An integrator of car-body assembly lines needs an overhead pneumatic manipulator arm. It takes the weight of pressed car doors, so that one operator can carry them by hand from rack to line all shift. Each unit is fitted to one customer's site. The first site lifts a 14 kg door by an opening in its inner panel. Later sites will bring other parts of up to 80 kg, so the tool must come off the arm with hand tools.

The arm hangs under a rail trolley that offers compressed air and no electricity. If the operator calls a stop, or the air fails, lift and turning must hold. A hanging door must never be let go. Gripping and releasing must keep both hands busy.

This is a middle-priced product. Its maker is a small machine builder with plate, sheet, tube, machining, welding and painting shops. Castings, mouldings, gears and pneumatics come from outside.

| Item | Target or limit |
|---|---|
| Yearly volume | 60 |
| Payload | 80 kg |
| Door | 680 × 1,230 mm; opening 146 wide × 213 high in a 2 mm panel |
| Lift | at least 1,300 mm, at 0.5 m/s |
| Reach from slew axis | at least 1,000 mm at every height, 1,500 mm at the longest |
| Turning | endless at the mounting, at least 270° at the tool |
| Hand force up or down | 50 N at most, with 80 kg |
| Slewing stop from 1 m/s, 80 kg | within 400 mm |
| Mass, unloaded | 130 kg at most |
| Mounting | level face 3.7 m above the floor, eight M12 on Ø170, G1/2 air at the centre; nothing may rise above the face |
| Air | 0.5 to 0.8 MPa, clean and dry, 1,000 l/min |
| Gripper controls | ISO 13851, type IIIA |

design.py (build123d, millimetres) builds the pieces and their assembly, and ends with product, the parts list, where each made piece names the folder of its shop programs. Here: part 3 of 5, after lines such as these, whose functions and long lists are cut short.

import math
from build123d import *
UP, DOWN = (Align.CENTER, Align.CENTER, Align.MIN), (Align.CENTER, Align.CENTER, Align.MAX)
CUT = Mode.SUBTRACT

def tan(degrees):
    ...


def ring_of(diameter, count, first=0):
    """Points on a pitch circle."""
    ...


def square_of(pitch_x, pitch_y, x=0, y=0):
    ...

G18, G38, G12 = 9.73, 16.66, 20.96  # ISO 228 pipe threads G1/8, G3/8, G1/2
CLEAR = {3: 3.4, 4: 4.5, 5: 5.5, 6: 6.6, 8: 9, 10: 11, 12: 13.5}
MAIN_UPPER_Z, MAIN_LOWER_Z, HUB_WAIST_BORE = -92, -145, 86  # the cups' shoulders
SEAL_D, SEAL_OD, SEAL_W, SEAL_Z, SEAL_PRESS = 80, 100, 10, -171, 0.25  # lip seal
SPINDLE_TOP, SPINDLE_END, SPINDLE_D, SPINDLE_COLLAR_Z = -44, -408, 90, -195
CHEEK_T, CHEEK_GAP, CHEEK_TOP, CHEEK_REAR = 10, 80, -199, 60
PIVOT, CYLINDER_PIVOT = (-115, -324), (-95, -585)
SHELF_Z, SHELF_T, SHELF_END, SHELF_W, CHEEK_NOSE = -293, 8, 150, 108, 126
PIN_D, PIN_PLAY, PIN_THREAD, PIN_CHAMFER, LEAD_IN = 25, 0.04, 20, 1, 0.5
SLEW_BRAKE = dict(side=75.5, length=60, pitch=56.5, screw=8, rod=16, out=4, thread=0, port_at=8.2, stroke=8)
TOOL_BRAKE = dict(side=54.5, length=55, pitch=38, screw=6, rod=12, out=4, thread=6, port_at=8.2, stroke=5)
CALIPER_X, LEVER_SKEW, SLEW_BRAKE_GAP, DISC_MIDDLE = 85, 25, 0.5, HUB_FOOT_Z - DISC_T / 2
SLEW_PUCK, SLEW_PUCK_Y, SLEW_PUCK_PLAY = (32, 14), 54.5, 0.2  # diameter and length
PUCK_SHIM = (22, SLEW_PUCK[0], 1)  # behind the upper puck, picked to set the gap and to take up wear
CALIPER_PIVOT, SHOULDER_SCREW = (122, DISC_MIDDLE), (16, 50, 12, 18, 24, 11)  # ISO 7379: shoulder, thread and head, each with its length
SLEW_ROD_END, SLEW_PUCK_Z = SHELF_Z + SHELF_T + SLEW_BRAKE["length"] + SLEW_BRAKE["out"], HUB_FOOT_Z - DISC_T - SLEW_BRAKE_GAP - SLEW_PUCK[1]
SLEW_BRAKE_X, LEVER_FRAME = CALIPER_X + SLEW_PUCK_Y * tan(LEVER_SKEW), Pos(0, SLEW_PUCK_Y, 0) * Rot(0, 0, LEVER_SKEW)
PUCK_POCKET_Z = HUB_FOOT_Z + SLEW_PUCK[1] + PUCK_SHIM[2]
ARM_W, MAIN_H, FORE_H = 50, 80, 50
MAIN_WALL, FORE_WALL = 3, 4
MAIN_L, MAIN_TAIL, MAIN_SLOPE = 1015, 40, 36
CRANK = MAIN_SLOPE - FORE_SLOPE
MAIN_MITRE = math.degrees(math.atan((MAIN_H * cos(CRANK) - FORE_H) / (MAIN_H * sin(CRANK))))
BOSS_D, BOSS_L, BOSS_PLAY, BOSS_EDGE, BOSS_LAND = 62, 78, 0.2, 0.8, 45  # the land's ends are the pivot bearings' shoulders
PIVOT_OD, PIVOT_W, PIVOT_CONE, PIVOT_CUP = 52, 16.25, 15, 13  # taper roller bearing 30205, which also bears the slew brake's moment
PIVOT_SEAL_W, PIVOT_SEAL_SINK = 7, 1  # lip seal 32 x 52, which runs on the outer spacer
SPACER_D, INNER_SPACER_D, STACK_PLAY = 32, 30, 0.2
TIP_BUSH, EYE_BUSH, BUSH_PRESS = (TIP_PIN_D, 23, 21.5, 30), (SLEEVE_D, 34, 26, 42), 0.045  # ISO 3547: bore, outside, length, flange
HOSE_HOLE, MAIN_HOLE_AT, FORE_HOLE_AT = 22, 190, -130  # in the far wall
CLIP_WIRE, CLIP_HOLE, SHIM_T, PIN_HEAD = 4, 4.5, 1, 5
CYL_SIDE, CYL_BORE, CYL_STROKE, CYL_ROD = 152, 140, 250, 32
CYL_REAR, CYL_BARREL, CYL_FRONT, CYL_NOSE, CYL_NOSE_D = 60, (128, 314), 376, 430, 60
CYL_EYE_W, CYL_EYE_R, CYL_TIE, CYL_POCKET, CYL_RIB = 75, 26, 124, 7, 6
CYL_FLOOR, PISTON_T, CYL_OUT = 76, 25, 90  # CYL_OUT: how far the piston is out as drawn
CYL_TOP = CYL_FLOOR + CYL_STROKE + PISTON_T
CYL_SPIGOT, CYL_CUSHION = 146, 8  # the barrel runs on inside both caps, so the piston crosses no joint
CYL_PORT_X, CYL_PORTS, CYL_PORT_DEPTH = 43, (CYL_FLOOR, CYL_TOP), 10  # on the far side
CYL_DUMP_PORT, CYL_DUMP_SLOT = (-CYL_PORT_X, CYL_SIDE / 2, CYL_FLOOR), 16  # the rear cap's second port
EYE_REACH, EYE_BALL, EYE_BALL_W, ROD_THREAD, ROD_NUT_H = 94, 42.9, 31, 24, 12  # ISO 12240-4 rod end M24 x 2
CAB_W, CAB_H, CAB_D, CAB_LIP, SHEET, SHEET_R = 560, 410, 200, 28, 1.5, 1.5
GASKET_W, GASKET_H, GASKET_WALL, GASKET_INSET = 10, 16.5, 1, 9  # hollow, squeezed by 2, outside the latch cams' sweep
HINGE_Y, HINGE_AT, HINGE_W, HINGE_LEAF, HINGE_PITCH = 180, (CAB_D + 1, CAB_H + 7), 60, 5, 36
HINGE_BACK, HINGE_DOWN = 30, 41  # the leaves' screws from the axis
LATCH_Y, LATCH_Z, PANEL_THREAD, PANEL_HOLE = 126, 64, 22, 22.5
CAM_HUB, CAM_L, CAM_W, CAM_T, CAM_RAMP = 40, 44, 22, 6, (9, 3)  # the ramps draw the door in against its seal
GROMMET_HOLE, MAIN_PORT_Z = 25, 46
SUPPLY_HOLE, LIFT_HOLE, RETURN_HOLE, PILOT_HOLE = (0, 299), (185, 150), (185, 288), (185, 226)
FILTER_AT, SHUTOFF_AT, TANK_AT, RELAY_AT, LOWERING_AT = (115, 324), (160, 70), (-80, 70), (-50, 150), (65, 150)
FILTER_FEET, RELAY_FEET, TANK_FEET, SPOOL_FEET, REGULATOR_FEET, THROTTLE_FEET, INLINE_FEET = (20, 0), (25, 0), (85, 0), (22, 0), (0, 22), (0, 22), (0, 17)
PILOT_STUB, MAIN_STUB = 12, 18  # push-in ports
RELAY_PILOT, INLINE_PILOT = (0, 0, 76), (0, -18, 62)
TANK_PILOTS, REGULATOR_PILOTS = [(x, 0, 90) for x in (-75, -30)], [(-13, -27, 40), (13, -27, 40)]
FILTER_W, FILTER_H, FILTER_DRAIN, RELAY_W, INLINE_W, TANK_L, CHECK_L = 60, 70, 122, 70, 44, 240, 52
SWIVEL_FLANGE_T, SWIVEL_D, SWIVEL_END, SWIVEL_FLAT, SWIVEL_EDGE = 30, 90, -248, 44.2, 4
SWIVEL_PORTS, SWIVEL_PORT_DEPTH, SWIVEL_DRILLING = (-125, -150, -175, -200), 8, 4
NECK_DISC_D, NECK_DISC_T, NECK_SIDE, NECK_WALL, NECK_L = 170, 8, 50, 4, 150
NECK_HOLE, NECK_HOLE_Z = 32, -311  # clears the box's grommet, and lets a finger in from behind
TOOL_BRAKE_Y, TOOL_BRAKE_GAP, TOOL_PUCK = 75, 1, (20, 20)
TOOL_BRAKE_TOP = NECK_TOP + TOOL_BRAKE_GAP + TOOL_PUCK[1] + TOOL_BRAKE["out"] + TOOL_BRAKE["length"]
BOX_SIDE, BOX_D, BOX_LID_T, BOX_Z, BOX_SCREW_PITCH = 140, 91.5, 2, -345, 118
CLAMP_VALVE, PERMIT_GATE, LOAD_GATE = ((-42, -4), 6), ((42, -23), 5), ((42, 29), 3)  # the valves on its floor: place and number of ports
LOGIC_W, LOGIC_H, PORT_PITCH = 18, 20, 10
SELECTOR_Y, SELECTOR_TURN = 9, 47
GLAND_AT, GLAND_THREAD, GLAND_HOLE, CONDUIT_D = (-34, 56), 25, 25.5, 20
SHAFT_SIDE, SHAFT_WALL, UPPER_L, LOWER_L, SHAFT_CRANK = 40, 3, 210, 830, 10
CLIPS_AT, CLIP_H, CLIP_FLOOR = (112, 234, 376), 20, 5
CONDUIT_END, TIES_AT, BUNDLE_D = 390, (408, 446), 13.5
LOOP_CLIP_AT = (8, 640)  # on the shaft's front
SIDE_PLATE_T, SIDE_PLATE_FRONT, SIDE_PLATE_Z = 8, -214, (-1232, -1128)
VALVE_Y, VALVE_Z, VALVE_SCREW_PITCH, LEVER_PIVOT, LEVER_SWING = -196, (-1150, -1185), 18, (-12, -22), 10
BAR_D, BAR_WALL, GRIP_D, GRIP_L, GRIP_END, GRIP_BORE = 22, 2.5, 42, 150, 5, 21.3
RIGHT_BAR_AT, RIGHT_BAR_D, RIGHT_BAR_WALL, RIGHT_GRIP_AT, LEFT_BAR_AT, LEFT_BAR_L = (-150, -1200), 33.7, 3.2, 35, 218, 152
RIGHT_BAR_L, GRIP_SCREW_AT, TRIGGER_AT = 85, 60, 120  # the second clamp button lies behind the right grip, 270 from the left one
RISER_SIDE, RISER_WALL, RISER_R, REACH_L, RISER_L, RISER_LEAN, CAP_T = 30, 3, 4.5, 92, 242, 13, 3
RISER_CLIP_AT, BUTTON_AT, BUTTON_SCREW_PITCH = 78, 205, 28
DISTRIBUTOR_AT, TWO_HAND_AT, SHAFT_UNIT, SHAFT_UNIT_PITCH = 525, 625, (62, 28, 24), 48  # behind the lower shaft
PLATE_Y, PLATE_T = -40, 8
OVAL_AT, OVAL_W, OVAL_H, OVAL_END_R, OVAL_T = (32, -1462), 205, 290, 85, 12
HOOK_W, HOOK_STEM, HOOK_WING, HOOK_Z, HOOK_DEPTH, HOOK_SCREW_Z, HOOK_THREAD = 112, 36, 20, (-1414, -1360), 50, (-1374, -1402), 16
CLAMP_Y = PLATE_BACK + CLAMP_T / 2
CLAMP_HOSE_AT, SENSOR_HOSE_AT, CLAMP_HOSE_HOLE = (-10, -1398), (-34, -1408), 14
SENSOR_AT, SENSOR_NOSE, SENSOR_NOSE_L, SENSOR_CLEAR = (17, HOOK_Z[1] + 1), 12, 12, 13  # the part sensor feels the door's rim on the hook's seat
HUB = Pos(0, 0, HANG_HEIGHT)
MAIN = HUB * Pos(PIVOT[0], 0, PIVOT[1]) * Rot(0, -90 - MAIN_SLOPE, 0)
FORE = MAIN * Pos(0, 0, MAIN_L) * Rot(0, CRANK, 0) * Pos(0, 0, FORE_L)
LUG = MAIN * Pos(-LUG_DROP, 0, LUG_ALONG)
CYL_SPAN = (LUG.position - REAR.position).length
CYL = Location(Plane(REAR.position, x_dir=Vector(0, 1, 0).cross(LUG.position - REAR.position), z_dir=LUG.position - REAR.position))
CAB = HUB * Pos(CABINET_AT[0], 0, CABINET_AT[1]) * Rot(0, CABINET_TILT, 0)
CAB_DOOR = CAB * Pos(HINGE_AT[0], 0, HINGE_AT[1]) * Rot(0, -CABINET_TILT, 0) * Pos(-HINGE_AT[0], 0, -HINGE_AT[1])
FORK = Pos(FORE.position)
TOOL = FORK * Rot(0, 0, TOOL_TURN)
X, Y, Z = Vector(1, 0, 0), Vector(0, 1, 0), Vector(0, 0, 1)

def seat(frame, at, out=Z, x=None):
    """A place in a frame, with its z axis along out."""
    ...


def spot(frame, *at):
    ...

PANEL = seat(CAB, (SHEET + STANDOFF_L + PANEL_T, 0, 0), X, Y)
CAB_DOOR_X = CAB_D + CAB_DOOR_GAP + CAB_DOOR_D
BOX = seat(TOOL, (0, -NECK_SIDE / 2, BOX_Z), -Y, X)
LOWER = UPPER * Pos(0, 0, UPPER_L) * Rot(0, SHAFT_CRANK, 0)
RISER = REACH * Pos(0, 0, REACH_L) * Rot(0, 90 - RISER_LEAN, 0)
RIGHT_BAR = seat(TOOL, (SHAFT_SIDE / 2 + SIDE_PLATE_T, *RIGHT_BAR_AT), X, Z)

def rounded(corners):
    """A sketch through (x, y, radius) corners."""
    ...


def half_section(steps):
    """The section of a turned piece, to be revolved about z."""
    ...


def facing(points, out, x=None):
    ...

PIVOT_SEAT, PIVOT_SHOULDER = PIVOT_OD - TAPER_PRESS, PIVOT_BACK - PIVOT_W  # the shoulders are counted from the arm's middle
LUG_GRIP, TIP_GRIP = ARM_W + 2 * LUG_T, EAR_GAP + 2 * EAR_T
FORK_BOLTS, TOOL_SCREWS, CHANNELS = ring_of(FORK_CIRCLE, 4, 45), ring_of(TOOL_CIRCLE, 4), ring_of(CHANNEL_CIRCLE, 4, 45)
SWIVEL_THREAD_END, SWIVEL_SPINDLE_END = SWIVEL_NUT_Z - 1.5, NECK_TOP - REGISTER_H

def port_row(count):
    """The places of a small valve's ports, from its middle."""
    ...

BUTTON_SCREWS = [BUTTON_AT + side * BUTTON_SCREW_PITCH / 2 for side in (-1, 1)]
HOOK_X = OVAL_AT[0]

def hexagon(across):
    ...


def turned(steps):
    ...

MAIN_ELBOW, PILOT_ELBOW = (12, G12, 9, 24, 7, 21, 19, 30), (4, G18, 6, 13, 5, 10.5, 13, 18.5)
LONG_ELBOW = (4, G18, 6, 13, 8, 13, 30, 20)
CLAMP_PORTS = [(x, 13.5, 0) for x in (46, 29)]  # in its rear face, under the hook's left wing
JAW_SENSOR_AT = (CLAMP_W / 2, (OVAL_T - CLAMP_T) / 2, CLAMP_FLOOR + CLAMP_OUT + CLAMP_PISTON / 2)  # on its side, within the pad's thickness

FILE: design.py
def cylinder_room():
    """The section of the barrel's sockets, the cushion rooms and the rod's way."""
    return half_section([(0, CYL_FLOOR - CYL_CUSHION), (CYL_TIE, CYL_FLOOR - CYL_CUSHION), (CYL_TIE, CYL_FLOOR), (CYL_SPIGOT, CYL_FLOOR), (CYL_SPIGOT, CYL_TOP), (CYL_TIE, CYL_TOP),
                         (CYL_TIE, CYL_TOP + CYL_CUSHION), (CYL_ROD + 0.1, CYL_TOP + CYL_CUSHION), (CYL_ROD + 0.1, CYL_NOSE), (0, CYL_NOSE)])


def cylinder_cap(face, joint, port_z):
    outward = 1 if face > joint else -1
    with BuildPart() as cap:
        with BuildSketch(Plane.XY.offset(face)):
            RectangleRounded(CYL_SIDE, CYL_SIDE, 13)
        extrude(amount=joint - face)
        chamfer(cap.edges().filter_by(Plane.XY), 2)
        with facing([(x, y, face) for x, y in square_of(CYL_TIE, CYL_TIE)], outward * Z):  # the cap screws' sockets
            Cylinder(9, 5, align=DOWN, mode=CUT)
            Cylinder(6, 18, align=DOWN, mode=CUT)
        revolve(cylinder_room(), Axis.Z, mode=CUT)
        with facing([(CYL_PORT_X, CYL_SIDE / 2, port_z)], Y):
            Cylinder(G12 / 2, CYL_PORT_DEPTH, align=DOWN, mode=CUT)
        with facing([(CYL_PORT_X, CYL_SIDE / 2, port_z + outward * CYL_CUSHION / 2)], Y):
            Cylinder(CYL_CUSHION / 2 - 0.25, CYL_SIDE / 2, align=DOWN, mode=CUT)
    return cap.part


def rear_cap():
    with BuildPart() as cap:
        add(cylinder_cap(CYL_REAR, CYL_BARREL[0], CYL_PORTS[0]))
        with facing([CYL_DUMP_PORT], Y):
            Cylinder(G12 / 2, CYL_PORT_DEPTH, align=DOWN, mode=CUT)
        with BuildSketch(Plane.XZ):
            with Locations((CYL_DUMP_PORT[0], CYL_FLOOR - CYL_CUSHION / 2)):
                SlotOverall(CYL_DUMP_SLOT, CYL_CUSHION - 0.5)
        extrude(amount=-CYL_SIDE / 2, mode=CUT)
        with BuildSketch(Plane.XZ):
            with BuildLine():
                foot = Polyline((CYL_EYE_R, 0), (CYL_EYE_R, CYL_REAR), (-CYL_EYE_R, CYL_REAR), (-CYL_EYE_R, 0))
                ThreePointArc(foot @ 1, (0, -CYL_EYE_R), foot @ 0)
            make_face()
            Circle(EYE_BUSH[1] / 2, mode=CUT)
        extrude(amount=CYL_EYE_W / 2, both=True)
    return cap.part


def front_cap():
    with BuildPart() as cap:
        add(cylinder_cap(CYL_FRONT, CYL_BARREL[1], CYL_PORTS[1]))
        with BuildSketch(Plane.XY.offset(CYL_FRONT)):  # the die-cast pockets between the nose, four ribs and the screws' bosses
            RectangleRounded(CYL_SIDE - 10, CYL_SIDE - 10, 10)
            for turn in (45, -45):
                Rectangle(2 * CYL_SIDE, CYL_RIB, rotation=turn, mode=CUT)
            with Locations(*square_of(CYL_TIE, CYL_TIE)):
                Circle(12, mode=CUT)
        extrude(amount=-CYL_POCKET, mode=CUT)
        revolve(half_section([(CYL_ROD + 0.1, CYL_FRONT - CYL_POCKET), (CYL_NOSE_D, CYL_FRONT - CYL_POCKET), (CYL_NOSE_D, CYL_NOSE, 2), (CYL_ROD + 12, CYL_NOSE), (CYL_ROD + 12, CYL_NOSE - 2), (CYL_ROD + 0.1, CYL_NOSE - 2)]), Axis.Z)
    return cap.part


def make_lift_cylinder():
    """Both caps with their tie rods."""
    with BuildPart() as frame:
        add([rear_cap(), front_cap()])
        with Locations(*[(x, y, CYL_BARREL[0]) for x, y in square_of(CYL_TIE, CYL_TIE)]):
            Cylinder(6, CYL_BARREL[1] - CYL_BARREL[0], align=UP)
    return frame.part


def make_barrel():
    """One length of profile, turned round at both ends where it enters the caps."""
    with BuildPart() as barrel:
        with BuildSketch(Plane.XY.offset(CYL_BARREL[0])):
            RectangleRounded(CYL_SIDE - 4, CYL_SIDE - 4, 12)
            with PolarLocations(CYL_SIDE / 2 - 2, 4):  # sensor grooves
                with Locations((0, -36), (0, 36)):
                    Rectangle(8, 5, mode=CUT)
            with Locations(*square_of(CYL_TIE, CYL_TIE)):
                Circle(6.05, mode=CUT)
        extrude(amount=CYL_BARREL[1] - CYL_BARREL[0])
        with Locations((0, 0, CYL_FLOOR)):
            Cylinder(CYL_SPIGOT / 2, CYL_TOP - CYL_FLOOR, align=UP)
        Hole(CYL_BORE / 2)
    return barrel.part


ROD_SHOULDER, ROD_STUD = CYL_SPAN - EYE_REACH - ROD_NUT_H, 48


def make_piston_rod():
    with BuildPart() as rod:
        back = CYL_FLOOR + CYL_OUT
        revolve(half_section([(0, back), (CYL_BORE - 0.1, back, 1), (CYL_BORE - 0.1, back + PISTON_T, 1), (CYL_ROD, back + PISTON_T), (CYL_ROD, ROD_SHOULDER, 1), (ROD_THREAD, ROD_SHOULDER),
                              (ROD_THREAD, ROD_SHOULDER + ROD_STUD, 1.5), (0, ROD_SHOULDER + ROD_STUD)]), Axis.Z)
        with Locations((0, CYL_ROD / 2, ROD_SHOULDER), (0, -CYL_ROD / 2, ROD_SHOULDER)):  # spanner flats
            Box(CYL_ROD, 5, 14, align=DOWN, mode=CUT)
    return rod.part


def make_rod_eye():
    with BuildPart() as eye:
        with facing([(0, 0, 0)], Y):
            Cylinder(30, 22)
        fillet(eye.edges().filter_by(GeomType.CIRCLE), 3.3)
        with Locations((0, 0, -EYE_REACH)):
            Cylinder(16.75, EYE_REACH - 26, align=UP)
        extrude(Pos(0, 0, -EYE_REACH) * hexagon(36), amount=12)
        with Locations((0, 0, -EYE_REACH)):
            Cylinder(ROD_THREAD / 2, 42, align=UP, mode=CUT)
        Sphere(EYE_BALL / 2 + 0.03, rotation=(90, 0, 0), mode=CUT)
    return eye.part


def make_rod_eye_ball():
    with BuildPart() as ball:
        Sphere(EYE_BALL / 2, rotation=(90, 0, 0))
        Box(EYE_BALL + 1, EYE_BALL_W, EYE_BALL + 1, mode=Mode.INTERSECT)
        with facing([(0, 0, 0)], Y):
            Hole(PIN_D / 2)
    return ball.part


def flanged_bush(d, outside, length, flange):
    wall, seat_d = (outside - d) / 2, outside + BUSH_PRESS
    return turned([(d, wall), (flange, wall), (flange, 0), (seat_d, 0), (seat_d, wall - length, 0.4), (d, wall - length)])


def make_pivot_cup():
    """Its back, at z = 0, seats on the boss's land."""
    return turned([(41.1, 0), (PIVOT_OD, 0, 1), (PIVOT_OD, PIVOT_CUP), (47.6, PIVOT_CUP)])


def make_pivot_cone():
    """Inner ring and rollers, in the cup's frame; the rollers are one band."""
    front = PIVOT_W - PIVOT_CONE
    return turned([(31, front), (31, 2), (42, 2), (47.5, PIVOT_CUP), (38.5, PIVOT_CUP + 1), (38.5, PIVOT_W), (PIN_D, PIVOT_W, 1), (PIN_D, front)])


def make_pivot_seal():
    """Its outer face lies on z = 0."""
    d = PIVOT_SEAT + SEAL_PRESS
    return turned([(36, 0), (d, 0, 0.7), (d, PIVOT_SEAL_W, 0.7), (47, PIVOT_SEAL_W), (47, 2), (38, 2), (39, 5.5), (36, 6.5), (SPACER_D, 5), (36, 2)])


def r_clip(pin):
    """Its straight leg lies along x through a pin on the z axis."""
    grip, loop, bend = (pin + CLIP_WIRE) / 2 + 0.05, 2.2 * CLIP_WIRE, 1.5 * CLIP_WIRE
    y = 3 * CLIP_WIRE
    x = math.sqrt((grip + bend) ** 2 - y ** 2)
    back = -x - math.sqrt((bend + loop) ** 2 - (y - loop) ** 2)
    f, g, tip = loop / (loop + bend), grip / (grip + bend), pin / 2 + 16
    with BuildPart() as clip:
        with BuildLine() as wire:
            Line((tip, 0), (back, 0))
            a = TangentArc((back, 0), (back + f * (-x - back), loop + f * (y - loop)), tangent=(-1, 0))
            b = TangentArc(a @ 1, (-g * x, g * y), tangent=a % 1)
            c = TangentArc(b @ 1, (g * x, g * y), tangent=b % 1)
            TangentArc(c @ 1, (x + 0.77 * bend, y - 0.64 * bend), tangent=c % 1)
        with BuildSketch(Plane((tip, 0, 0), z_dir=-X)):
            Circle(CLIP_WIRE / 2)
        sweep(path=wire.line)
    return clip.part


def grommet(hole, bore, t, lip=3):
    return turned([(bore, 2), (hole + 6, 2), (hole + 6, 0), (hole, 0), (hole, -t), (hole + 2 * lip, -t), (hole + 2 * lip, -t - 2), (bore, -t - 2)])


def push_in(points, out, tube):
    """Push-in ports that stand on the given points of a bought valve."""
    length = PILOT_STUB if tube < 6 else MAIN_STUB
    with facing(points, out):
        Cylinder(tube / 2 + (2.5 if tube < 6 else 4), length, align=UP)
        Cylinder(tube / 2 + 0.1, length, align=UP, mode=CUT)


def feet(offset):
    """Two M5 holes in a unit's underside."""
    with Locations(offset, (-offset[0], -offset[1])):
        Cylinder(5 / 2, 10, align=UP, mode=CUT)


def gauge(at):
    with Locations(at):
        Cylinder(20, 22, align=UP)
    with Locations((at[0], at[1], at[2] + 22)):
        Cylinder(18, 1.5, align=DOWN, mode=CUT)


def make_filter_regulator():
    with BuildPart() as unit:
        Box(FILTER_W, 56, FILTER_H, align=UP)
        fillet(unit.edges().filter_by(Axis.Y), 4)
        with facing([(0, 0, MAIN_PORT_Z)], Y):  # setting knob
            Cylinder(17, 52, align=UP)
        with facing([(0, 0, MAIN_PORT_Z)], -Y):  # bowl and drain
            Cylinder(22, FILTER_DRAIN - MAIN_STUB, align=UP)
        fillet(unit.edges().group_by(Axis.Y)[0], 10)
        push_in([(0, MAIN_STUB - FILTER_DRAIN, MAIN_PORT_Z)], -Y, 8)
        gauge((0, 4, FILTER_H))
        for side in (-1, 1):
            push_in([(side * FILTER_W / 2, 0, MAIN_PORT_Z)], side * X, 12)
        feet(FILTER_FEET)
    return unit.part


def make_reservoir():
    with BuildPart() as tank:
        with facing([(0, 0, MAIN_PORT_Z)], X):
            Cylinder(38, TANK_L)
        fillet(tank.edges().filter_by(GeomType.CIRCLE), 20)
        with Locations(TANK_FEET, (-TANK_FEET[0], 0)):
            Box(20, 50, MAIN_PORT_Z, align=UP)
        with Locations((0, 0, TANK_PILOTS[0][2])):
            Box(2 * TANK_FEET[0], 14, 10, align=DOWN)
        with facing([(0, 0, MAIN_PORT_Z)], X):
            Cylinder(26, TANK_L - 36, mode=CUT)
        with facing([(TANK_L / 2, 0, MAIN_PORT_Z)], X):
            Cylinder(G38 / 2, 20, align=DOWN, mode=CUT)
        with facing([(0, 0, MAIN_PORT_Z - 20)], -Y):  # drain tap
            Cylinder(6, 40, align=UP)
        push_in([(-TANK_L / 2, 0, MAIN_PORT_Z)], -X, 12)
        push_in(TANK_PILOTS, Z, 4)
        feet(TANK_FEET)
    return tank.part

def make_check_valve():
    with BuildPart() as valve:
        extrude(hexagon(22), amount=CHECK_L)
        Cylinder(G38 / 2, 9, align=DOWN)
        Hole(4.5)
        push_in([(0, 0, CHECK_L)], Z, 12)
    return valve.part


def make_relay():
    with BuildPart() as relay:
        top = RELAY_PILOT[2]
        Box(RELAY_W, 56, top - 14, align=UP)
        fillet(relay.edges().filter_by(Axis.Z), 6)
        with Locations((0, 0, top)):  # diaphragm cover
            Cylinder(33, 14, align=DOWN)
        for side in (-1, 1):
            push_in([(side * RELAY_W / 2, 0, MAIN_PORT_Z)], side * X, 12)
        push_in([RELAY_PILOT], Z, 4)
        feet(RELAY_FEET)
    return relay.part


def inline_valve(knob, height, pilot=True):
    """A valve in the 12 mm line, with a knob on top, and a 4 mm port beside it."""
    with BuildPart() as valve:
        top = INLINE_PILOT[2]
        Box(INLINE_W, 50, top, align=UP)
        fillet(valve.edges().filter_by(Axis.Z), 4)
        with Locations((0, 6, top)):
            Cylinder(knob / 2, height, align=UP)
        for side in (-1, 1):
            push_in([(side * INLINE_W / 2, 0, MAIN_PORT_Z)], side * X, 12)
        if pilot:
            push_in([INLINE_PILOT], Z, 4)
        feet(INLINE_FEET)
    return valve.part


def make_shutoff_valve():
    with BuildPart() as valve:
        add(inline_valve(30, 10))
        with Locations((0, 6, INLINE_PILOT[2] + 18)):  # the knob's wing, with its eye for a padlock
            Box(30, 6, 16)
            Cylinder(4, 6, rotation=(90, 0, 0), mode=CUT)
    return valve.part


def make_lowering_valve():
    return inline_valve(12, 16)


def make_fill_throttle():
    return inline_valve(12, 16, pilot=False)


def make_balance_regulator():
    with BuildPart() as unit:
        Box(50, 70, REGULATOR_PILOTS[0][2], align=UP)
        fillet(unit.edges().filter_by(Axis.Z), 4)
        revolve(half_section([(0, 40), (40, 40), (30, 76), (12, 76), (12, 82), (28, 82), (28, 98, 2), (0, 98)]), Axis.Z)
        gauge((0, 50, 16))
        push_in(REGULATOR_PILOTS, Z, 4)
        feet(REGULATOR_FEET)
    return unit.part


def spool_valve(ports):
    with BuildPart() as valve:
        length = 2 * ports[-1][0] + 24
        Box(length, 26, ports[0][2], align=UP)
        with facing([(0, 0, 17)], X):  # pilot and spring caps
            Cylinder(10, length + 16)
        push_in(ports, Z, 4)
        feet(SPOOL_FEET)
    return valve.part


def make_throttle():
    with BuildPart() as unit:
        Box(30, 56, 30, align=UP)
        with Locations((0, -12, 30)):  # silencer
            Cylinder(10, 36, align=UP)
        with Locations((0, 14, 30)):  # setting screw
            Cylinder(6, 16, align=UP)
        push_in([(0, 0, 0)], -Z, 12)
        feet(THROTTLE_FEET)
    return unit.part


BLOCKING_AXIS, BLOCKING_H, BLOCKING_REACH, FUSE_L = 22, 48, 14, 36
BLOCKING_TURN = 40  # its outlet points just past the rear pin, so that the hose keeps its slack as the cylinder swings


def make_air_fuse():
    """A poppet in a hexagon, which the flow out of the cylinder shuts."""
    with BuildPart() as fuse:
        extrude(hexagon(27), amount=FUSE_L)
        Cylinder(G12 / 2, 9, align=DOWN)
        with Locations((0, 0, FUSE_L)):
            CounterBoreHole(5, G12 / 2, 11)
    return fuse.part


BANJO_D, BANJO_H, BANJO_AXIS, BANJO_REACH = 28, 34, 17, 13


def make_overspeed_valve():
    """A banjo whose bolt holds a poppet, which a fast exhaust shuts. The poppet is left out."""
    with BuildPart() as valve:
        Cylinder(BANJO_D / 2, BANJO_H - 5, align=UP)
        extrude(hexagon(22), amount=BANJO_H)
        Cylinder(G12 / 2, 9, align=DOWN)
        with facing([(0, 0, BANJO_AXIS)], X):
            Cylinder(10, BANJO_REACH, align=UP)
            Cylinder(4.5, BANJO_REACH + 2, align=UP, mode=CUT)
        push_in([(BANJO_REACH, 0, BANJO_AXIS)], X, 12)
        with Locations((0, 0, BANJO_AXIS + 5)):
            Cylinder(5, BANJO_H, align=DOWN, mode=CUT)
    return valve.part


def make_blocking_valve():
    with BuildPart() as valve:
        Cylinder(15, BLOCKING_H - 8, align=UP)
        extrude(hexagon(24), amount=BLOCKING_H)
        Cylinder(G12 / 2, 9, align=DOWN)
        with facing([(0, 0, BLOCKING_AXIS)], X):
            Cylinder(10, BLOCKING_REACH, align=UP)
        push_in([(BLOCKING_REACH, 0, BLOCKING_AXIS)], X, 12)
        push_in([(0, 0, BLOCKING_H)], Z, 4)
        with facing([(0, 0, BLOCKING_AXIS)], -X):  # the bleed button, which lets the arm down for service
            Cylinder(4, 20, align=UP)
        with Locations((0, 0, BLOCKING_AXIS)):
            Cylinder(5, BLOCKING_H, align=DOWN, mode=CUT)
    return valve.part


DUMP_D, DUMP_H, DUMP_SILENCER = 34, 36, (26, 30)
DUMP_PILOT = (DUMP_D / 2, 0, 24)


def make_dump_valve():
    with BuildPart() as valve:
        extrude(hexagon(27), amount=10)
        revolve(half_section([(0, -9), (G12, -9, 1), (G12, 0), (G12, 10), (DUMP_D, 10, 1), (DUMP_D, DUMP_H, 1), (DUMP_SILENCER[0], DUMP_H), (DUMP_SILENCER[0], DUMP_H + DUMP_SILENCER[1], 2), (0, DUMP_H + DUMP_SILENCER[1])]), Axis.Z)
        with facing([DUMP_PILOT], X):
            Cylinder(4.5, 2, align=DOWN)
        push_in([DUMP_PILOT], X, 4)
        with Locations((0, 0, 10)):
            Cylinder(7, DUMP_H, align=DOWN, mode=CUT)
    return valve.part


def standoff(length):
    with BuildPart() as post:
        extrude(hexagon(8), amount=length)
        Hole(5 / 2)
    return post.part


def seal_outline(wall):
    with BuildSketch() as outline:
        RectangleRounded(CAB_W - 2 * (GASKET_INSET + wall), CAB_H - 2 * (GASKET_INSET + wall), GASKET_W + 2 - wall)
        RectangleRounded(CAB_W - 2 * (GASKET_INSET + GASKET_W - wall), CAB_H - 2 * (GASKET_INSET + GASKET_W - wall), 2 + wall, mode=CUT)
    return outline.sketch


def make_door_seal():
    with BuildPart() as seal:
        for wall, mode in ((0, Mode.ADD), (GASKET_WALL, CUT)):
            with BuildPart(mode=mode) as bead:
                extrude(Pos(0, 0, wall) * seal_outline(wall), amount=GASKET_H - 2 * wall)
                fillet(bead.faces().sort_by(Axis.Z)[-1].edges(), 4 - wall)
    return seal.part


HINGE_RISE, HINGE_OUT = HINGE_AT[1] - CAB_H, CAB_DOOR_X - HINGE_AT[0]


def make_hinge_frame_leaf():
    """The axis is y; the leaf lies on the cabinet's top."""
    with BuildPart() as leaf:
        with Locations((-7, 0, -HINGE_RISE)):
            Box(HINGE_BACK + 2, HINGE_W, HINGE_LEAF, align=(Align.MAX, Align.CENTER, Align.MIN))
        knuckle = HINGE_W / 4 - 0.1
        with Locations(*[(0, k * (HINGE_W - knuckle) / 2, 0) for k in (-1, 1)]):
            Cylinder(6, knuckle, rotation=(90, 0, 0))
            Box(10, knuckle, HINGE_RISE - 1, align=(Align.MAX, Align.CENTER, Align.MAX))
        Cylinder(3, HINGE_W, rotation=(90, 0, 0))
        with Locations(*[(-HINGE_BACK, k * HINGE_PITCH / 2) for k in (-1, 1)]):
            Hole(CLEAR[5] / 2)
    return leaf.part


def make_hinge_door_leaf():
    """It reaches over the door's edge and lies on its face."""
    with BuildPart() as leaf:
        Cylinder(6, HINGE_W / 2, rotation=(90, 0, 0))
        with Locations((0, 0, -HINGE_RISE + 1)):
            Box(HINGE_OUT, HINGE_W / 2, HINGE_LEAF, align=(Align.MIN, Align.CENTER, Align.MIN))
        with Locations((HINGE_OUT, 0, HINGE_LEAF + 1 - HINGE_RISE)):
            Box(HINGE_LEAF, HINGE_W, HINGE_DOWN + 8, align=(Align.MIN, Align.CENTER, Align.MAX))
        Cylinder(3, HINGE_W, rotation=(90, 0, 0), mode=CUT)
        with facing([(HINGE_OUT, k * HINGE_PITCH / 2, -HINGE_DOWN) for k in (-1, 1)], X):
            Hole(CLEAR[5] / 2)
    return leaf.part


CAM_Z = CAB_D - SHEET - CAB_DOOR_X - 0.2


def make_latch_housing():
    return turned([(10.1, CAM_Z + 0.1), (PANEL_THREAD, CAM_Z + 0.1), (PANEL_THREAD, 0), (32, 0), (32, 5, 1.5), (10.1, 5)])


def make_latch_knob():
    with BuildPart() as knob:
        revolve(half_section([(0, CAM_Z), (10, CAM_Z), (10, 5.05), (24, 5.05), (24, 10), (0, 10)]), Axis.Z)
        with BuildSketch(Plane.XY.offset(10)):
            SlotOverall(44, 8)
        extrude(amount=16)
        with Locations((0, 0, CAM_Z)):
            Box(7, 7, CAM_T - 0.2, align=DOWN)
        with Locations((0, 0, CAM_Z - CAM_T)):
            Cylinder(5 / 2, 12, align=UP, mode=CUT)
    return knob.part


def make_latch_cam():
    ramp_w, ramp_h = CAM_RAMP
    with BuildPart() as cam:
        with BuildSketch(Plane.YZ):
            Polygon((-CAM_W / 2, -CAM_T), (CAM_W / 2, -CAM_T), (CAM_W / 2, -ramp_h), (CAM_W / 2 - ramp_w, 0), (ramp_w - CAM_W / 2, 0), (-CAM_W / 2, -ramp_h), align=None)
        extrude(amount=CAM_L)
        Cylinder(CAM_L, CAM_T, align=DOWN, mode=Mode.INTERSECT)
        Cylinder(CAM_HUB / 2, CAM_T, align=DOWN)
        Box(7, 7, CAM_T, align=DOWN, mode=CUT)
    return cam.part


SELECTOR_PORTS, SELECTOR_DEPTH = [(x, -16, -31.5) for x in (-8, 8)], 45


def make_selector_bezel():
    return turned([(12.1, -14), (PANEL_THREAD, -14), (PANEL_THREAD, 0), (37, 0), (37, 8, 1.5), (12.1, 8)])


def make_selector_knob():
    with BuildPart() as knob:
        revolve(half_section([(0, -16), (15, -16), (15, -14.05), (12, -14.05), (12, 8.05), (30, 8.05), (30, 13, 1), (0, 13)]), Axis.Z)
        extrude(Pos(0, 0, 13) * rounded([(-15, -5, 3), (44, -3.5, 3), (44, 3.5, 3), (-15, 5, 3)]), amount=12, dir=Z)
    return knob.part


def make_selector_valve():
    with BuildPart() as valve:
        with Locations((0, 0, -BOX_LID_T)):
            Box(32, 32, SELECTOR_DEPTH - BOX_LID_T, align=DOWN)
            Cylinder(PANEL_THREAD / 2, 16, align=DOWN, mode=CUT)
        push_in(SELECTOR_PORTS, -Y, 4)
    return valve.part


def logic_valve(ports):
    """A small valve with a row of ports on top."""
    with BuildPart() as valve:
        Box(LOGIC_W, (ports + 1) * PORT_PITCH, LOGIC_H, align=UP)
        push_in([(0, y, LOGIC_H) for y in port_row(ports)], Z, 4)
        feet((0, port_row(ports)[0]))
    return valve.part


DISTRIBUTOR_PORTS, TWO_HAND_PORTS = [[(x, -SHAFT_UNIT[1] / 2, SHAFT_UNIT[2] / 2) for x in port_row(count)] for count in (5, 3)]


def shaft_unit(ports):
    """A block with a row of ports in its side."""
    with BuildPart() as block:
        Box(*SHAFT_UNIT, align=UP)
        fillet(block.edges().filter_by(Axis.Z), 2)
        push_in(ports, -Y, 4)
        with GridLocations(SHAFT_UNIT_PITCH, 0, 2, 1):
            Hole(CLEAR[4] / 2)
    return block.part


PILOT_CHECK_PORTS = [(6, 0, 10), (6, 0, 21)]  # the cylinder's line and the pilot


def make_pilot_check():
    with BuildPart() as valve:
        extrude(hexagon(13), amount=5)
        Cylinder(7.4, 26, align=UP)
        Cylinder(G18 / 2, 6, align=DOWN)
        push_in([(x + 1.4, y, z) for x, y, z in PILOT_CHECK_PORTS], X, 4)
        with facing(PILOT_CHECK_PORTS, X):
            Cylinder(4.5, 1.4, align=UP)
    return valve.part


JAW_SENSOR_BODY, JAW_SENSOR_GRIP = (OVAL_T - 1, 24, 20), 14
JAW_SENSOR_PORTS = [(0, JAW_SENSOR_BODY[1] / 2, JAW_SENSOR_BODY[2] / 2 + z) for z in port_row(2)]


def make_jaw_sensor():
    """Its tongue lies in the cylinder's groove."""
    with BuildPart() as sensor:
        Box(*JAW_SENSOR_BODY, align=UP)
        Box(5, JAW_SENSOR_BODY[1], 2.5, align=DOWN)
        push_in(JAW_SENSOR_PORTS, Y, 4)
        with Locations((0, 0, JAW_SENSOR_BODY[2])):
            CounterBoreHole(CLEAR[3] / 2, 6.5 / 2, JAW_SENSOR_BODY[2] - JAW_SENSOR_GRIP)
    return sensor.part


def make_cable_tie():
    """The bundle runs along z."""
    with BuildPart() as tie:
        Cylinder(BUNDLE_D / 2 + 1.2, 3.6)
        with Locations((BUNDLE_D / 2 + 2.3, 0)):
            Box(4.6, 6.4, 6.2)
        Hole(BUNDLE_D / 2)
    return tie.part


def make_gland():
    with BuildPart() as gland:
        extrude(hexagon(30), amount=8)
        revolve(half_section([(0, -10), (GLAND_THREAD, -10), (GLAND_THREAD, 0), (30, 8), (33, 8), (33, 44, 2), (0, 44)]), Axis.Z)
        Hole(CONDUIT_D / 2 + 0.1)
    return gland.part


def make_tommy_screw():
    with BuildPart() as part:
        revolve(half_section([(0, -55), (10, -55, 1), (10, 0), (18, 0), (18, 31, 1), (0, 31)]), Axis.Z)
        with facing([(-20, 0, 22)], X):  # the bar hangs at the end of its travel
            Cylinder(4, 108, align=UP)
            Cylinder(5, 4, align=UP)
    return part.part


def make_conduit_clip():
    """The conduit runs along y, CLIP_H above the seat."""
    with BuildPart() as clip:
        with BuildSketch(Plane.XZ):
            RectangleRounded(CONDUIT_D + 6, CLIP_H + 12, 3, align=(Align.CENTER, Align.MIN))
            with Locations((0, CLIP_H)):
                Circle(CONDUIT_D / 2 + 0.1, mode=CUT)
                Rectangle(CONDUIT_D - 3, CLIP_H, align=(Align.CENTER, Align.MIN), mode=CUT)
        extrude(amount=9, both=True)
        Hole(CLEAR[3] / 2)
        with Locations((0, 0, CLIP_FLOOR)):
            Cylinder(5.5, CLIP_H, align=UP, mode=CUT)
    return clip.part


def make_grip():
    return turned([(GRIP_BORE, 0), (GRIP_D, 0, 1), (GRIP_D, GRIP_L, 3), (0, GRIP_L), (0, GRIP_L - GRIP_END), (GRIP_BORE, GRIP_L - GRIP_END)])


GRIP_SOCKET, TRIGGER_D, TRIGGER_SINK = RIGHT_BAR_L - RIGHT_GRIP_AT, 16, 9
TRIGGER_PORTS = [(x, 0, GRIP_SOCKET) for x in (-5, 5)]


def make_control_grip():
    """The right grip, with a push-button valve inside; the button lies flush on its -y side."""
    with BuildPart() as grip:
        revolve(half_section([(RIGHT_BAR_D + 0.3, 0), (GRIP_D, 0, 1), (GRIP_D, GRIP_L, 3), (0, GRIP_L), (0, GRIP_SOCKET), (RIGHT_BAR_D + 0.3, GRIP_SOCKET)]), Axis.Z)
        push_in(TRIGGER_PORTS, -Z, 4)
        with facing([(0, -GRIP_D / 2, GRIP_SCREW_AT - RIGHT_GRIP_AT)], -Y):
            CounterBoreHole(CLEAR[4] / 2, 8 / 2, 1, GRIP_D / 4)
        with facing([(0, -GRIP_D / 2, TRIGGER_AT - RIGHT_GRIP_AT)], -Y):
            Cylinder(TRIGGER_D / 2 + 0.05, TRIGGER_SINK + BUTTON_TRAVEL, align=DOWN, mode=CUT)
            with Locations((0, 0, 2 - TRIGGER_SINK)):
                Cylinder(TRIGGER_D / 2 + 1.05, 2 + BUTTON_TRAVEL, align=DOWN, mode=CUT)
    return grip.part


def make_trigger():
    return turned([(0, -TRIGGER_SINK), (TRIGGER_D + 2, -TRIGGER_SINK), (TRIGGER_D + 2, 2 - TRIGGER_SINK), (TRIGGER_D, 2 - TRIGGER_SINK), (TRIGGER_D, 0, 1.5), (0, 0)])


LEVER_VALVE_H = 32
BRAKE_PORTS = [(-12, y, LEVER_VALVE_H / 2) for y in port_row(2)]
GRIP_PORTS = [(x, y, -LEVER_VALVE_H / 2) for x, y in square_of(PORT_PITCH, 2 * PORT_PITCH, -12)]


def lever_valve(ports):
    """It seats on x = 0; the ports point up or down."""
    with BuildPart() as valve:
        Box(24, 32, LEVER_VALVE_H, align=(Align.MAX, Align.CENTER, Align.CENTER))
        with Locations(*[(*LEVER_PIVOT, z) for z in (-7, 7)]):
            Box(12, 13, 4)
        with Locations(LEVER_PIVOT):
            Cylinder(1.5, 14)
        push_in(ports, (0, 0, ports[0][2]), 4)
        with facing([(0, 0, side * VALVE_SCREW_PITCH / 2) for side in (-1, 1)], X):
            Cylinder(4 / 2, 10, align=DOWN, mode=CUT)
    return valve.part


def make_valve_lever():
    with BuildPart() as lever:
        Cylinder(4.5, 9.8)
        Box(114, 3, 8, align=(Align.MAX, Align.CENTER, Align.CENTER))
        fillet(lever.edges().filter_by(Axis.Y).group_by(Axis.X)[0], 3.5)
        Hole(1.55)
    return lever.part


BUTTON_H, BUTTON_FACE, BUTTON_PORTS, BUTTON_TRAVEL = 40, (12, -12, 0), [(12, -6), (12, 6)], 3


def make_button_valve():
    """It seats on x = 0; the button faces -y."""
    with BuildPart() as valve:
        Box(24, 24, BUTTON_H, align=(Align.MIN, Align.CENTER, Align.CENTER))
        push_in([(x, y, -BUTTON_H / 2) for x, y in BUTTON_PORTS], -Z, 4)
        with facing([(0, 0, z - BUTTON_AT) for z in BUTTON_SCREWS], X):
            Hole(CLEAR[3] / 2)
        with facing([BUTTON_FACE], -Y):
            Cylinder(11.5, 11, align=UP)  # the guard round the button
            Cylinder(9.5, 11, align=UP, mode=CUT)
            Cylinder(4.05, 6, align=DOWN, mode=CUT)
            with Locations((0, 0, -6)):
                Cylinder(5.55, 2 + BUTTON_TRAVEL, align=DOWN, mode=CUT)
    return valve.part


def make_button():
    return turned([(0, -8), (11, -8), (11, -6), (8, -6), (8, 4), (18, 4), (18, 10, 2), (0, 10)])


SENSOR_BODY, SENSOR_OFFSET = (30, 30, 22), (-6, 8)
SENSOR_TOP_PORTS = [(SENSOR_OFFSET[0] + x, SENSOR_OFFSET[1] + SENSOR_BODY[1] / 2, 12) for x in port_row(3)]
SENSOR_SIDE_PORTS = [(SENSOR_OFFSET[0] - SENSOR_BODY[0] / 2, SENSOR_OFFSET[1] + y, 16) for y in port_row(2)]
PLUNGER_OVER, PLUNGER_FREE, PLUNGER_HEAD, PLUNGER_RIM = 0.5, 3.5, 10, 3  # its travel past the pad's face, and out when the hook is free


def make_part_sensor():
    """A 5/2 valve with two supplies: one passes while the door's rim presses the plunger in, the other while the hook is free."""
    with BuildPart() as valve:
        with Locations(SENSOR_OFFSET):
            Box(*SENSOR_BODY, align=UP)
        Cylinder(SENSOR_NOSE / 2, SENSOR_NOSE_L, align=DOWN)
        Cylinder(3.05, SENSOR_NOSE_L, align=DOWN, mode=CUT)
        Cylinder(4.55, PLUNGER_FREE + 2 + PLUNGER_OVER, align=UP, mode=CUT)
        push_in(SENSOR_TOP_PORTS, Y, 4)
        push_in(SENSOR_SIDE_PORTS, -X, 4)
    return valve.part


def make_sensor_plunger():
    """Pressed in by the door, whose rim slides down its cone onto the hook's seat."""
    tip = -PLATE_T - OVAL_T
    rim, neck = tip + PLUNGER_FREE, tip + PLUNGER_FREE + PLUNGER_RIM
    return turned([(0, tip), (1, tip), (PLUNGER_HEAD, rim), (PLUNGER_HEAD, neck), (6, neck), (6, PLUNGER_FREE), (9, PLUNGER_FREE), (9, PLUNGER_FREE + 2), (0, PLUNGER_FREE + 2)])


# ================================================================ where the parts sit
SIDES = (-1, 1)
SLEW_BRAKE_SEAT = HUB * Pos(SLEW_BRAKE_X, 0, SHELF_Z + SHELF_T) * Rot(0, 0, 90)
CALIPER = HUB * Pos(CALIPER_X, 0, 0)
CALIPER_LEVER = CALIPER * LEVER_FRAME
CALIPER_SCREW = seat(HUB, (CHEEK_REAR, *CALIPER_PIVOT), X)
SLEW_PUCKS = [CALIPER * Pos(0, SLEW_PUCK_Y, SLEW_PUCK_Z), seat(CALIPER, (0, SLEW_PUCK_Y, PUCK_POCKET_Z - PUCK_SHIM[2]), -Z)]
MAIN_SEATS = [HUB * Pos(0, 0, MAIN_UPPER_Z), seat(HUB, (0, 0, MAIN_LOWER_Z), -Z)]
BOSS = seat(MAIN, (0, -BOSS_L / 2, 0), Y, X)
PIVOT_SEATS = [seat(MAIN, (0, side * PIVOT_SHOULDER, 0), side * Y) for side in SIDES]
CRANK_TOP = MAIN * Pos(MAIN_H / 2, 0, MAIN_L + MAIN_H / 2 * tan(MAIN_MITRE)) * Rot(0, CRANK / 2, 0)
GUSSET_Y = ARM_W / 2 - 2 * FORE_WALL  # the edge of the forearm's flat top
PIN_ENDS = [seat(HUB, (x, side * (CHEEK_GAP / 2 + CHEEK_T), z), side * Y) for x, z in (PIVOT, CYLINDER_PIVOT) for side in SIDES]
LUG_PIN, TIP_PIN = seat(LUG, (0, LUG_GRIP / 2, 0), -Y, X), seat(FORK, (0, TIP_GRIP / 2, 0), -Y, Z)
EYE = CYL * Pos(0, 0, CYL_SPAN)
SHELL = seat(CAB, (0, 0, 0), X, Y)
DOOR_TRAY = seat(CAB_DOOR, (CAB_DOOR_X, 0, CAB_H / 2), -X, -Y)
LATCHES = [seat(CAB_DOOR, (CAB_DOOR_X, side * LATCH_Y, LATCH_Z), X, Y) for side in SIDES]
CHECK = seat(PANEL, (TANK_AT[0] + TANK_L / 2, TANK_AT[1], MAIN_PORT_Z), X)
TOOL_BRAKE_SEAT = seat(FORK, (0, TOOL_BRAKE_Y, TOOL_BRAKE_TOP), -Z, -Y)
TOOL_GUIDE_SEAT = TOOL_BRAKE_SEAT * Pos(0, 0, TOOL_BRAKE["length"])
TOOL_PUCK_SEAT = TOOL_GUIDE_SEAT * Pos(0, 0, TOOL_BRAKE["out"])
SELECTOR = BOX * Pos(0, SELECTOR_Y, BOX_D + BOX_LID_T)
GLAND = seat(BOX, (GLAND_AT[0], -BOX_SIDE / 2, GLAND_AT[1]), -Y, X)
CLIPS = [*[seat(LOWER, (0, -SHAFT_SIDE / 2, z), -Y, X) for z in CLIPS_AT], seat(LOWER, (SHAFT_SIDE / 2, *LOOP_CLIP_AT), X, Y), seat(RISER, (RISER_SIDE / 2, 0, RISER_CLIP_AT), X, Y)]
VALVES = [TOOL * Pos(SHAFT_SIDE / 2, VALVE_Y, z) for z in VALVE_Z]
BUTTON_VALVE = RISER * Pos(RISER_SIDE / 2, 0, BUTTON_AT)
CONTROL_GRIP, TRIGGER = RIGHT_BAR * Pos(0, 0, RIGHT_GRIP_AT), seat(RIGHT_BAR, (0, -GRIP_D / 2, TRIGGER_AT), -Y)
DISTRIBUTOR, TWO_HAND = [seat(LOWER, (-SHAFT_SIDE / 2, 0, z), -X, Z) for z in (DISTRIBUTOR_AT, TWO_HAND_AT)]
CLAMP_SEAT = seat(TOOL, (HOOK_X, CLAMP_Y, HOOK_Z[0]), -Z, -X)
JAW_SENSOR = seat(CLAMP_SEAT, JAW_SENSOR_AT, X, -Y)
SENSOR, *PLATE_HOLES = [seat(TOOL, (x, PLATE_Y, z), -Y, X) for x, z in (SENSOR_AT, CLAMP_HOSE_AT, SENSOR_HOSE_AT)]


def upright(frame, y):
    """The place of a plate that is drawn in (x, z), with its first face at y."""
    return seat(frame, (0, y, 0), -Y, X)


def release_port(frame, unit, toward):
    """A fitting's place on a brake cylinder."""
    return seat(frame, (0, -unit["side"] / 2, unit["length"] - unit["port_at"]), -Y, toward)


SPINDLE_ELBOW = seat(HUB, (0, 0, SPINDLE_END), -Z, X)
FUSE, OVERSPEED = [seat(CYL, (CYL_PORT_X, CYL_SIDE / 2, z), Y, toward) for z, toward in zip(CYL_PORTS, (-Z, (5, 0, 2)))]
BLOCKING, DUMP = FUSE * Pos(0, 0, FUSE_L) * Rot(0, 0, BLOCKING_TURN), seat(CYL, CYL_DUMP_PORT, Y, -Z)
SWIVEL_ELBOWS = [seat(FORK, (SWIVEL_FLAT, 0, z), X, Y) for z in SWIVEL_PORTS]
PILOT_CHECK, CLAMP_ELBOW = [seat(CLAMP_SEAT, at, -Z, toward) for at, toward in zip(CLAMP_PORTS, (-Y, (1, -3, 0)))]
TEES = SLEW_TEE, TOOL_TEE = release_port(SLEW_BRAKE_SEAT, SLEW_BRAKE, -Z), release_port(TOOL_BRAKE_SEAT, TOOL_BRAKE, X)


# ================================================================ hoses
def via(body, frame, *points):
    return [(body, spot(frame, *p)) for p in points]


def mouth(body, frame, fitting, lead, side=1):
    """From inside a push-in fitting to a point that lies lead in front of it."""
    axis, reach = fitting[-2:]
    return via(body, frame, (side * (reach - 4), 0, axis), (side * (reach + lead), 0, axis))


def hose(d, corners, finish="black plastic", radius=None):
    """Straight runs between the corners, joined by bends of four diameters unless a radius is given."""
    points = [p for _, p in corners]
    runs = [b - a for a, b in zip(points, points[1:])]
    want = [0, *[(radius or 4 * d) * tan(u.get_angle(v) / 2) for u, v in zip(runs, runs[1:])], 0]
    share = [min(1, run.length / max(a + b, 1e-6)) for run, a, b in zip(runs, want, want[1:])]
    through = [(corners[0][0], points[0], runs[0])]
    for k in range(1, len(runs)):
        reach = want[k] * min(share[k - 1], share[k])
        through += [(corners[k][0], points[k] + s * reach * run.normalized(), run) for s, run in ((-1, runs[k - 1]), (1, runs[k]))]
    through.append((corners[-1][0], points[-1], runs[-1]))
    kept = [b for a, b in zip([None, *through], through) if a is None or (b[1] - a[1]).length > 0.5]
    return {"d": d, "finish": finish, "through": [[body, list(p), list(run.normalized())] for body, p, run in kept]}


def spanning(first, last):
    """One tube with two held ends; it bends freely between them."""
    return {**first, "through": first["through"] + last["through"]}


def on_panel(unit, at, out=0):
    """A pilot port's point on the valve panel, out above its foot."""
    return (unit[0] + at[0], unit[1] + at[1], at[2] + out)


def arch(a, b, lane):
    """A pilot tube between two ports on the valve panel."""
    return hose(4, via("head", PANEL, on_panel(*a, 4), (*on_panel(*a)[:2], lane), (*on_panel(*b)[:2], lane), on_panel(*b, 4)), BLUE)


def out_of_cabinet(start, lane, dy, dz):
    y, z = PILOT_HOLE[0] + dy, PILOT_HOLE[1] + dz
    return via("head", PANEL, on_panel(*start, 4), (*on_panel(*start)[:2], lane), (y, z, lane), (y, z, -70 - dy - dz))


def through_arm(b, a):
    """Past the lift pivot, into the main tube and out of the forearm; a and b place the tube in its bundle."""
    return (via("head", MAIN, (2 * a, 74 + 2 * b, -50)) + via("arm", MAIN, (a, 66 + b, MAIN_HOLE_AT + b), (a, b, MAIN_HOLE_AT + b), (a, b, MAIN_L))
            + via("arm", FORE, (a, b, FORE_HOLE_AT - b), (a, 60 + b, FORE_HOLE_AT - b)) + via("fork", FORK, (12 + 2 * a, 62 + 2 * b, 2 * a - 10)))


def to_swivel(k):
    lane = 44 + 5 * k
    return via("fork", FORK, (62, lane + 22, -62)) + mouth("fork", SWIVEL_ELBOWS[k], LONG_ELBOW, lane - LONG_ELBOW[-1])[::-1]


def plug(frame, at, out):
    """A tube's end in a push-in port: a point inside it, and its mouth."""
    return [spot(frame, *(Vector(at) + reach * out)) for reach in (4, PILOT_STUB)]


def link(frame, start, first, corners, last, end, finish="black plastic"):
    """A 4 mm tube on the tool from one mouth to another; first and last are its straight leads."""
    def led(points, lead):
        return [*points[:-1], points[-1] + lead * (points[-1] - points[-2]).normalized()]

    return hose(4, [("tool", p) for p in (*led(start, first), *[spot(frame, *c) for c in corners], *led(end, last)[::-1])], finish)


BLUE, RED, SILVER = "#2a5d9c plastic", "#a5352c plastic", "#8d8f92 plastic"
BUNDLE, CORES = square_of(5, 5), [*ring_of(9.4, 7), (0, 0)]  # the tubes' places in the arm and in the conduit
CONDUIT_LANE, LOOP_END = SHAFT_SIDE / 2 + CLIP_H, 150
LOOP_START = LOWER * Pos(CONDUIT_LANE, *LOOP_CLIP_AT) * Pos(0, 0, -10)
ROUND_Y = CAB_W / 2 - 22  # the lane of the 12 mm tube beside the panel
DRAIN_L = 100


def box_tubes():
    """The selector's two tubes are long, so that the lid can be lifted off with them plugged in."""
    neck_permit, neck_supply, neck_load, neck_run = [[spot(TOOL, x, y, SWIVEL_SPINDLE_END - 4), *[spot(TOOL, x, at, NECK_HOLE_Z - 0.3 * y) for at in (y, -NECK_SIDE / 2 - 4)]] for x, y in CHANNELS]
    grip, release, held, supply, run, shut, free, open_ = [[spot(GLAND, x, y, z) for z in (0, -10)] for x, y in CORES]
    clamp, permit, load = [[plug(BOX, (x, y + along, SHEET + LOGIC_H), Z) for along in port_row(ports)] for (x, y), ports in (CLAMP_VALVE, PERMIT_GATE, LOAD_GATE)]
    selector = [plug(SELECTOR, at, -Y) for at in SELECTOR_PORTS]
    return [
        link(BOX, grip, 10, [(-30, -44, 40)], 5, clamp[0], RED),
        link(BOX, clamp[1], 12, [], 12, load[1]),
        link(BOX, shut, 9, [(-2, -49, 24)], 36, load[2]),
        link(BOX, open_, 2, [], 21, clamp[2], BLUE),
        link(BOX, permit[0], 11, [], 17, clamp[3], RED),
        link(BOX, neck_supply, 37, [], 26, clamp[5], BLUE),
        link(BOX, clamp[4], 8, [(-49, -66, 96)], 42, selector[0], BLUE),
        link(BOX, selector[1], 39, [(-26, -68, -1), (-44, -38, 26)], 10, supply, BLUE),
        link(BOX, run, 5, [(-30, -47, 34)], 13, neck_run),
        link(BOX, release, 14, [], 19, permit[1], RED),
        link(BOX, permit[2], 16, [], 16, load[0], RED),
        link(BOX, free, 2, [], 16, permit[3]),
        link(BOX, neck_permit, 5, [], 44, permit[4]),
        link(BOX, held, 71, [], 42, neck_load)]


def through_plate(k, front, back):
    """One of the five tubes that pass the gripper plate: three to the clamp cylinder, two to the jaw sensor."""
    x, z = [*[(CLAMP_HOSE_AT[0] + x, CLAMP_HOSE_AT[1] + z) for x, z in ring_of(5.6, 3)], *[(SENSOR_HOSE_AT[0] + side * 2.2, SENSOR_HOSE_AT[1] + 1) for side in SIDES]][k]
    return (x, front, z), (x, back, z)


def handle_tubes():
    release, shut, supply, run, grip, open_, free, held = [[spot(LOWER, x, y - CONDUIT_LANE, z) for z in (CONDUIT_END - 6, *TIES_AT, TIES_AT[-1] + 4)] for x, y in CORES]
    feed, two_hand = [[plug(unit, at, -Y) for at in ports] for unit, ports in ((DISTRIBUTOR, DISTRIBUTOR_PORTS), (TWO_HAND, TWO_HAND_PORTS))]
    brake, lever = [plug(VALVES[0], at, Z) for at in BRAKE_PORTS], [plug(VALVES[1], at, -Z) for at in GRIP_PORTS]
    trigger = [[plug(CONTROL_GRIP, at, -Z)[0], *[spot(RIGHT_BAR, x, 0, z) for x, z in ((at[0], 50), (0.45 * at[0], 20), (0.45 * at[0], -SIDE_PLATE_T - 2))]] for at in TRIGGER_PORTS]
    button = [[spot(LOOP_START, side * 2.5, 0, z) for z in (6, 0)] for side in SIDES]
    part, jaw = [*[plug(SENSOR, at, Y) for at in SENSOR_TOP_PORTS], *[plug(SENSOR, at, -X) for at in SENSOR_SIDE_PORTS]], [plug(JAW_SENSOR, at, Y) for at in JAW_SENSOR_PORTS]
    check, elbow = [plug(PILOT_CHECK, Vector(at) + 1.4 * X, X) for at in PILOT_CHECK_PORTS], [p for _, p in mouth("tool", CLAMP_ELBOW, PILOT_ELBOW, 0)]
    return [
        link(TOOL, supply, 1, [(33, -78, -1104)], 12, feed[0], BLUE),
        link(TOOL, feed[1], 30, [], 26, brake[1], BLUE),
        link(TOOL, brake[0], 24, [(53, -83, -1127)], 21, run),
        link(TOOL, feed[2], 32, [(29, -151, -1262)], 27, trigger[0], BLUE),
        link(TOOL, feed[3], 19, [(31, -127, -1234)], 9, button[1], BLUE),
        link(TOOL, trigger[1], 27, [(22, -126, -1245)], 27, two_hand[0]),
        link(TOOL, button[0], 15, [(21, -126, -1250)], 28, two_hand[2]),
        link(TOOL, two_hand[1], 19, [], 14, lever[3]),
        link(TOOL, lever[1], 8, [(26, -164, -1250), (56, -69, -1129)], 3, grip, RED),
        link(TOOL, lever[2], 19, [(38, -214, -1239)], 5, release, RED),
        link(TOOL, lever[0], 63, [(-28, -140, -1303), *through_plate(1, -44, -31)], 3, check[1], RED),
        link(TOOL, feed[4], 30, [], 30, part[2], BLUE),
        link(TOOL, part[1], 9, [], 41, free),
        link(TOOL, shut, 37, [], 67, part[0]),
        link(TOOL, part[3], 12, [(-26, -72, -1385), *through_plate(2, -66, -32)], 4, check[0]),
        link(TOOL, part[4], 6, [*through_plate(3, -51, -22)], 11, jaw[1]),
        link(TOOL, held, 26, [(11, -91, -1345), *through_plate(4, -48, -17)], 22, jaw[0]),
        link(TOOL, open_, 5, [(46, -63, -1265), *through_plate(0, -74, -34)], 12, elbow, BLUE)]
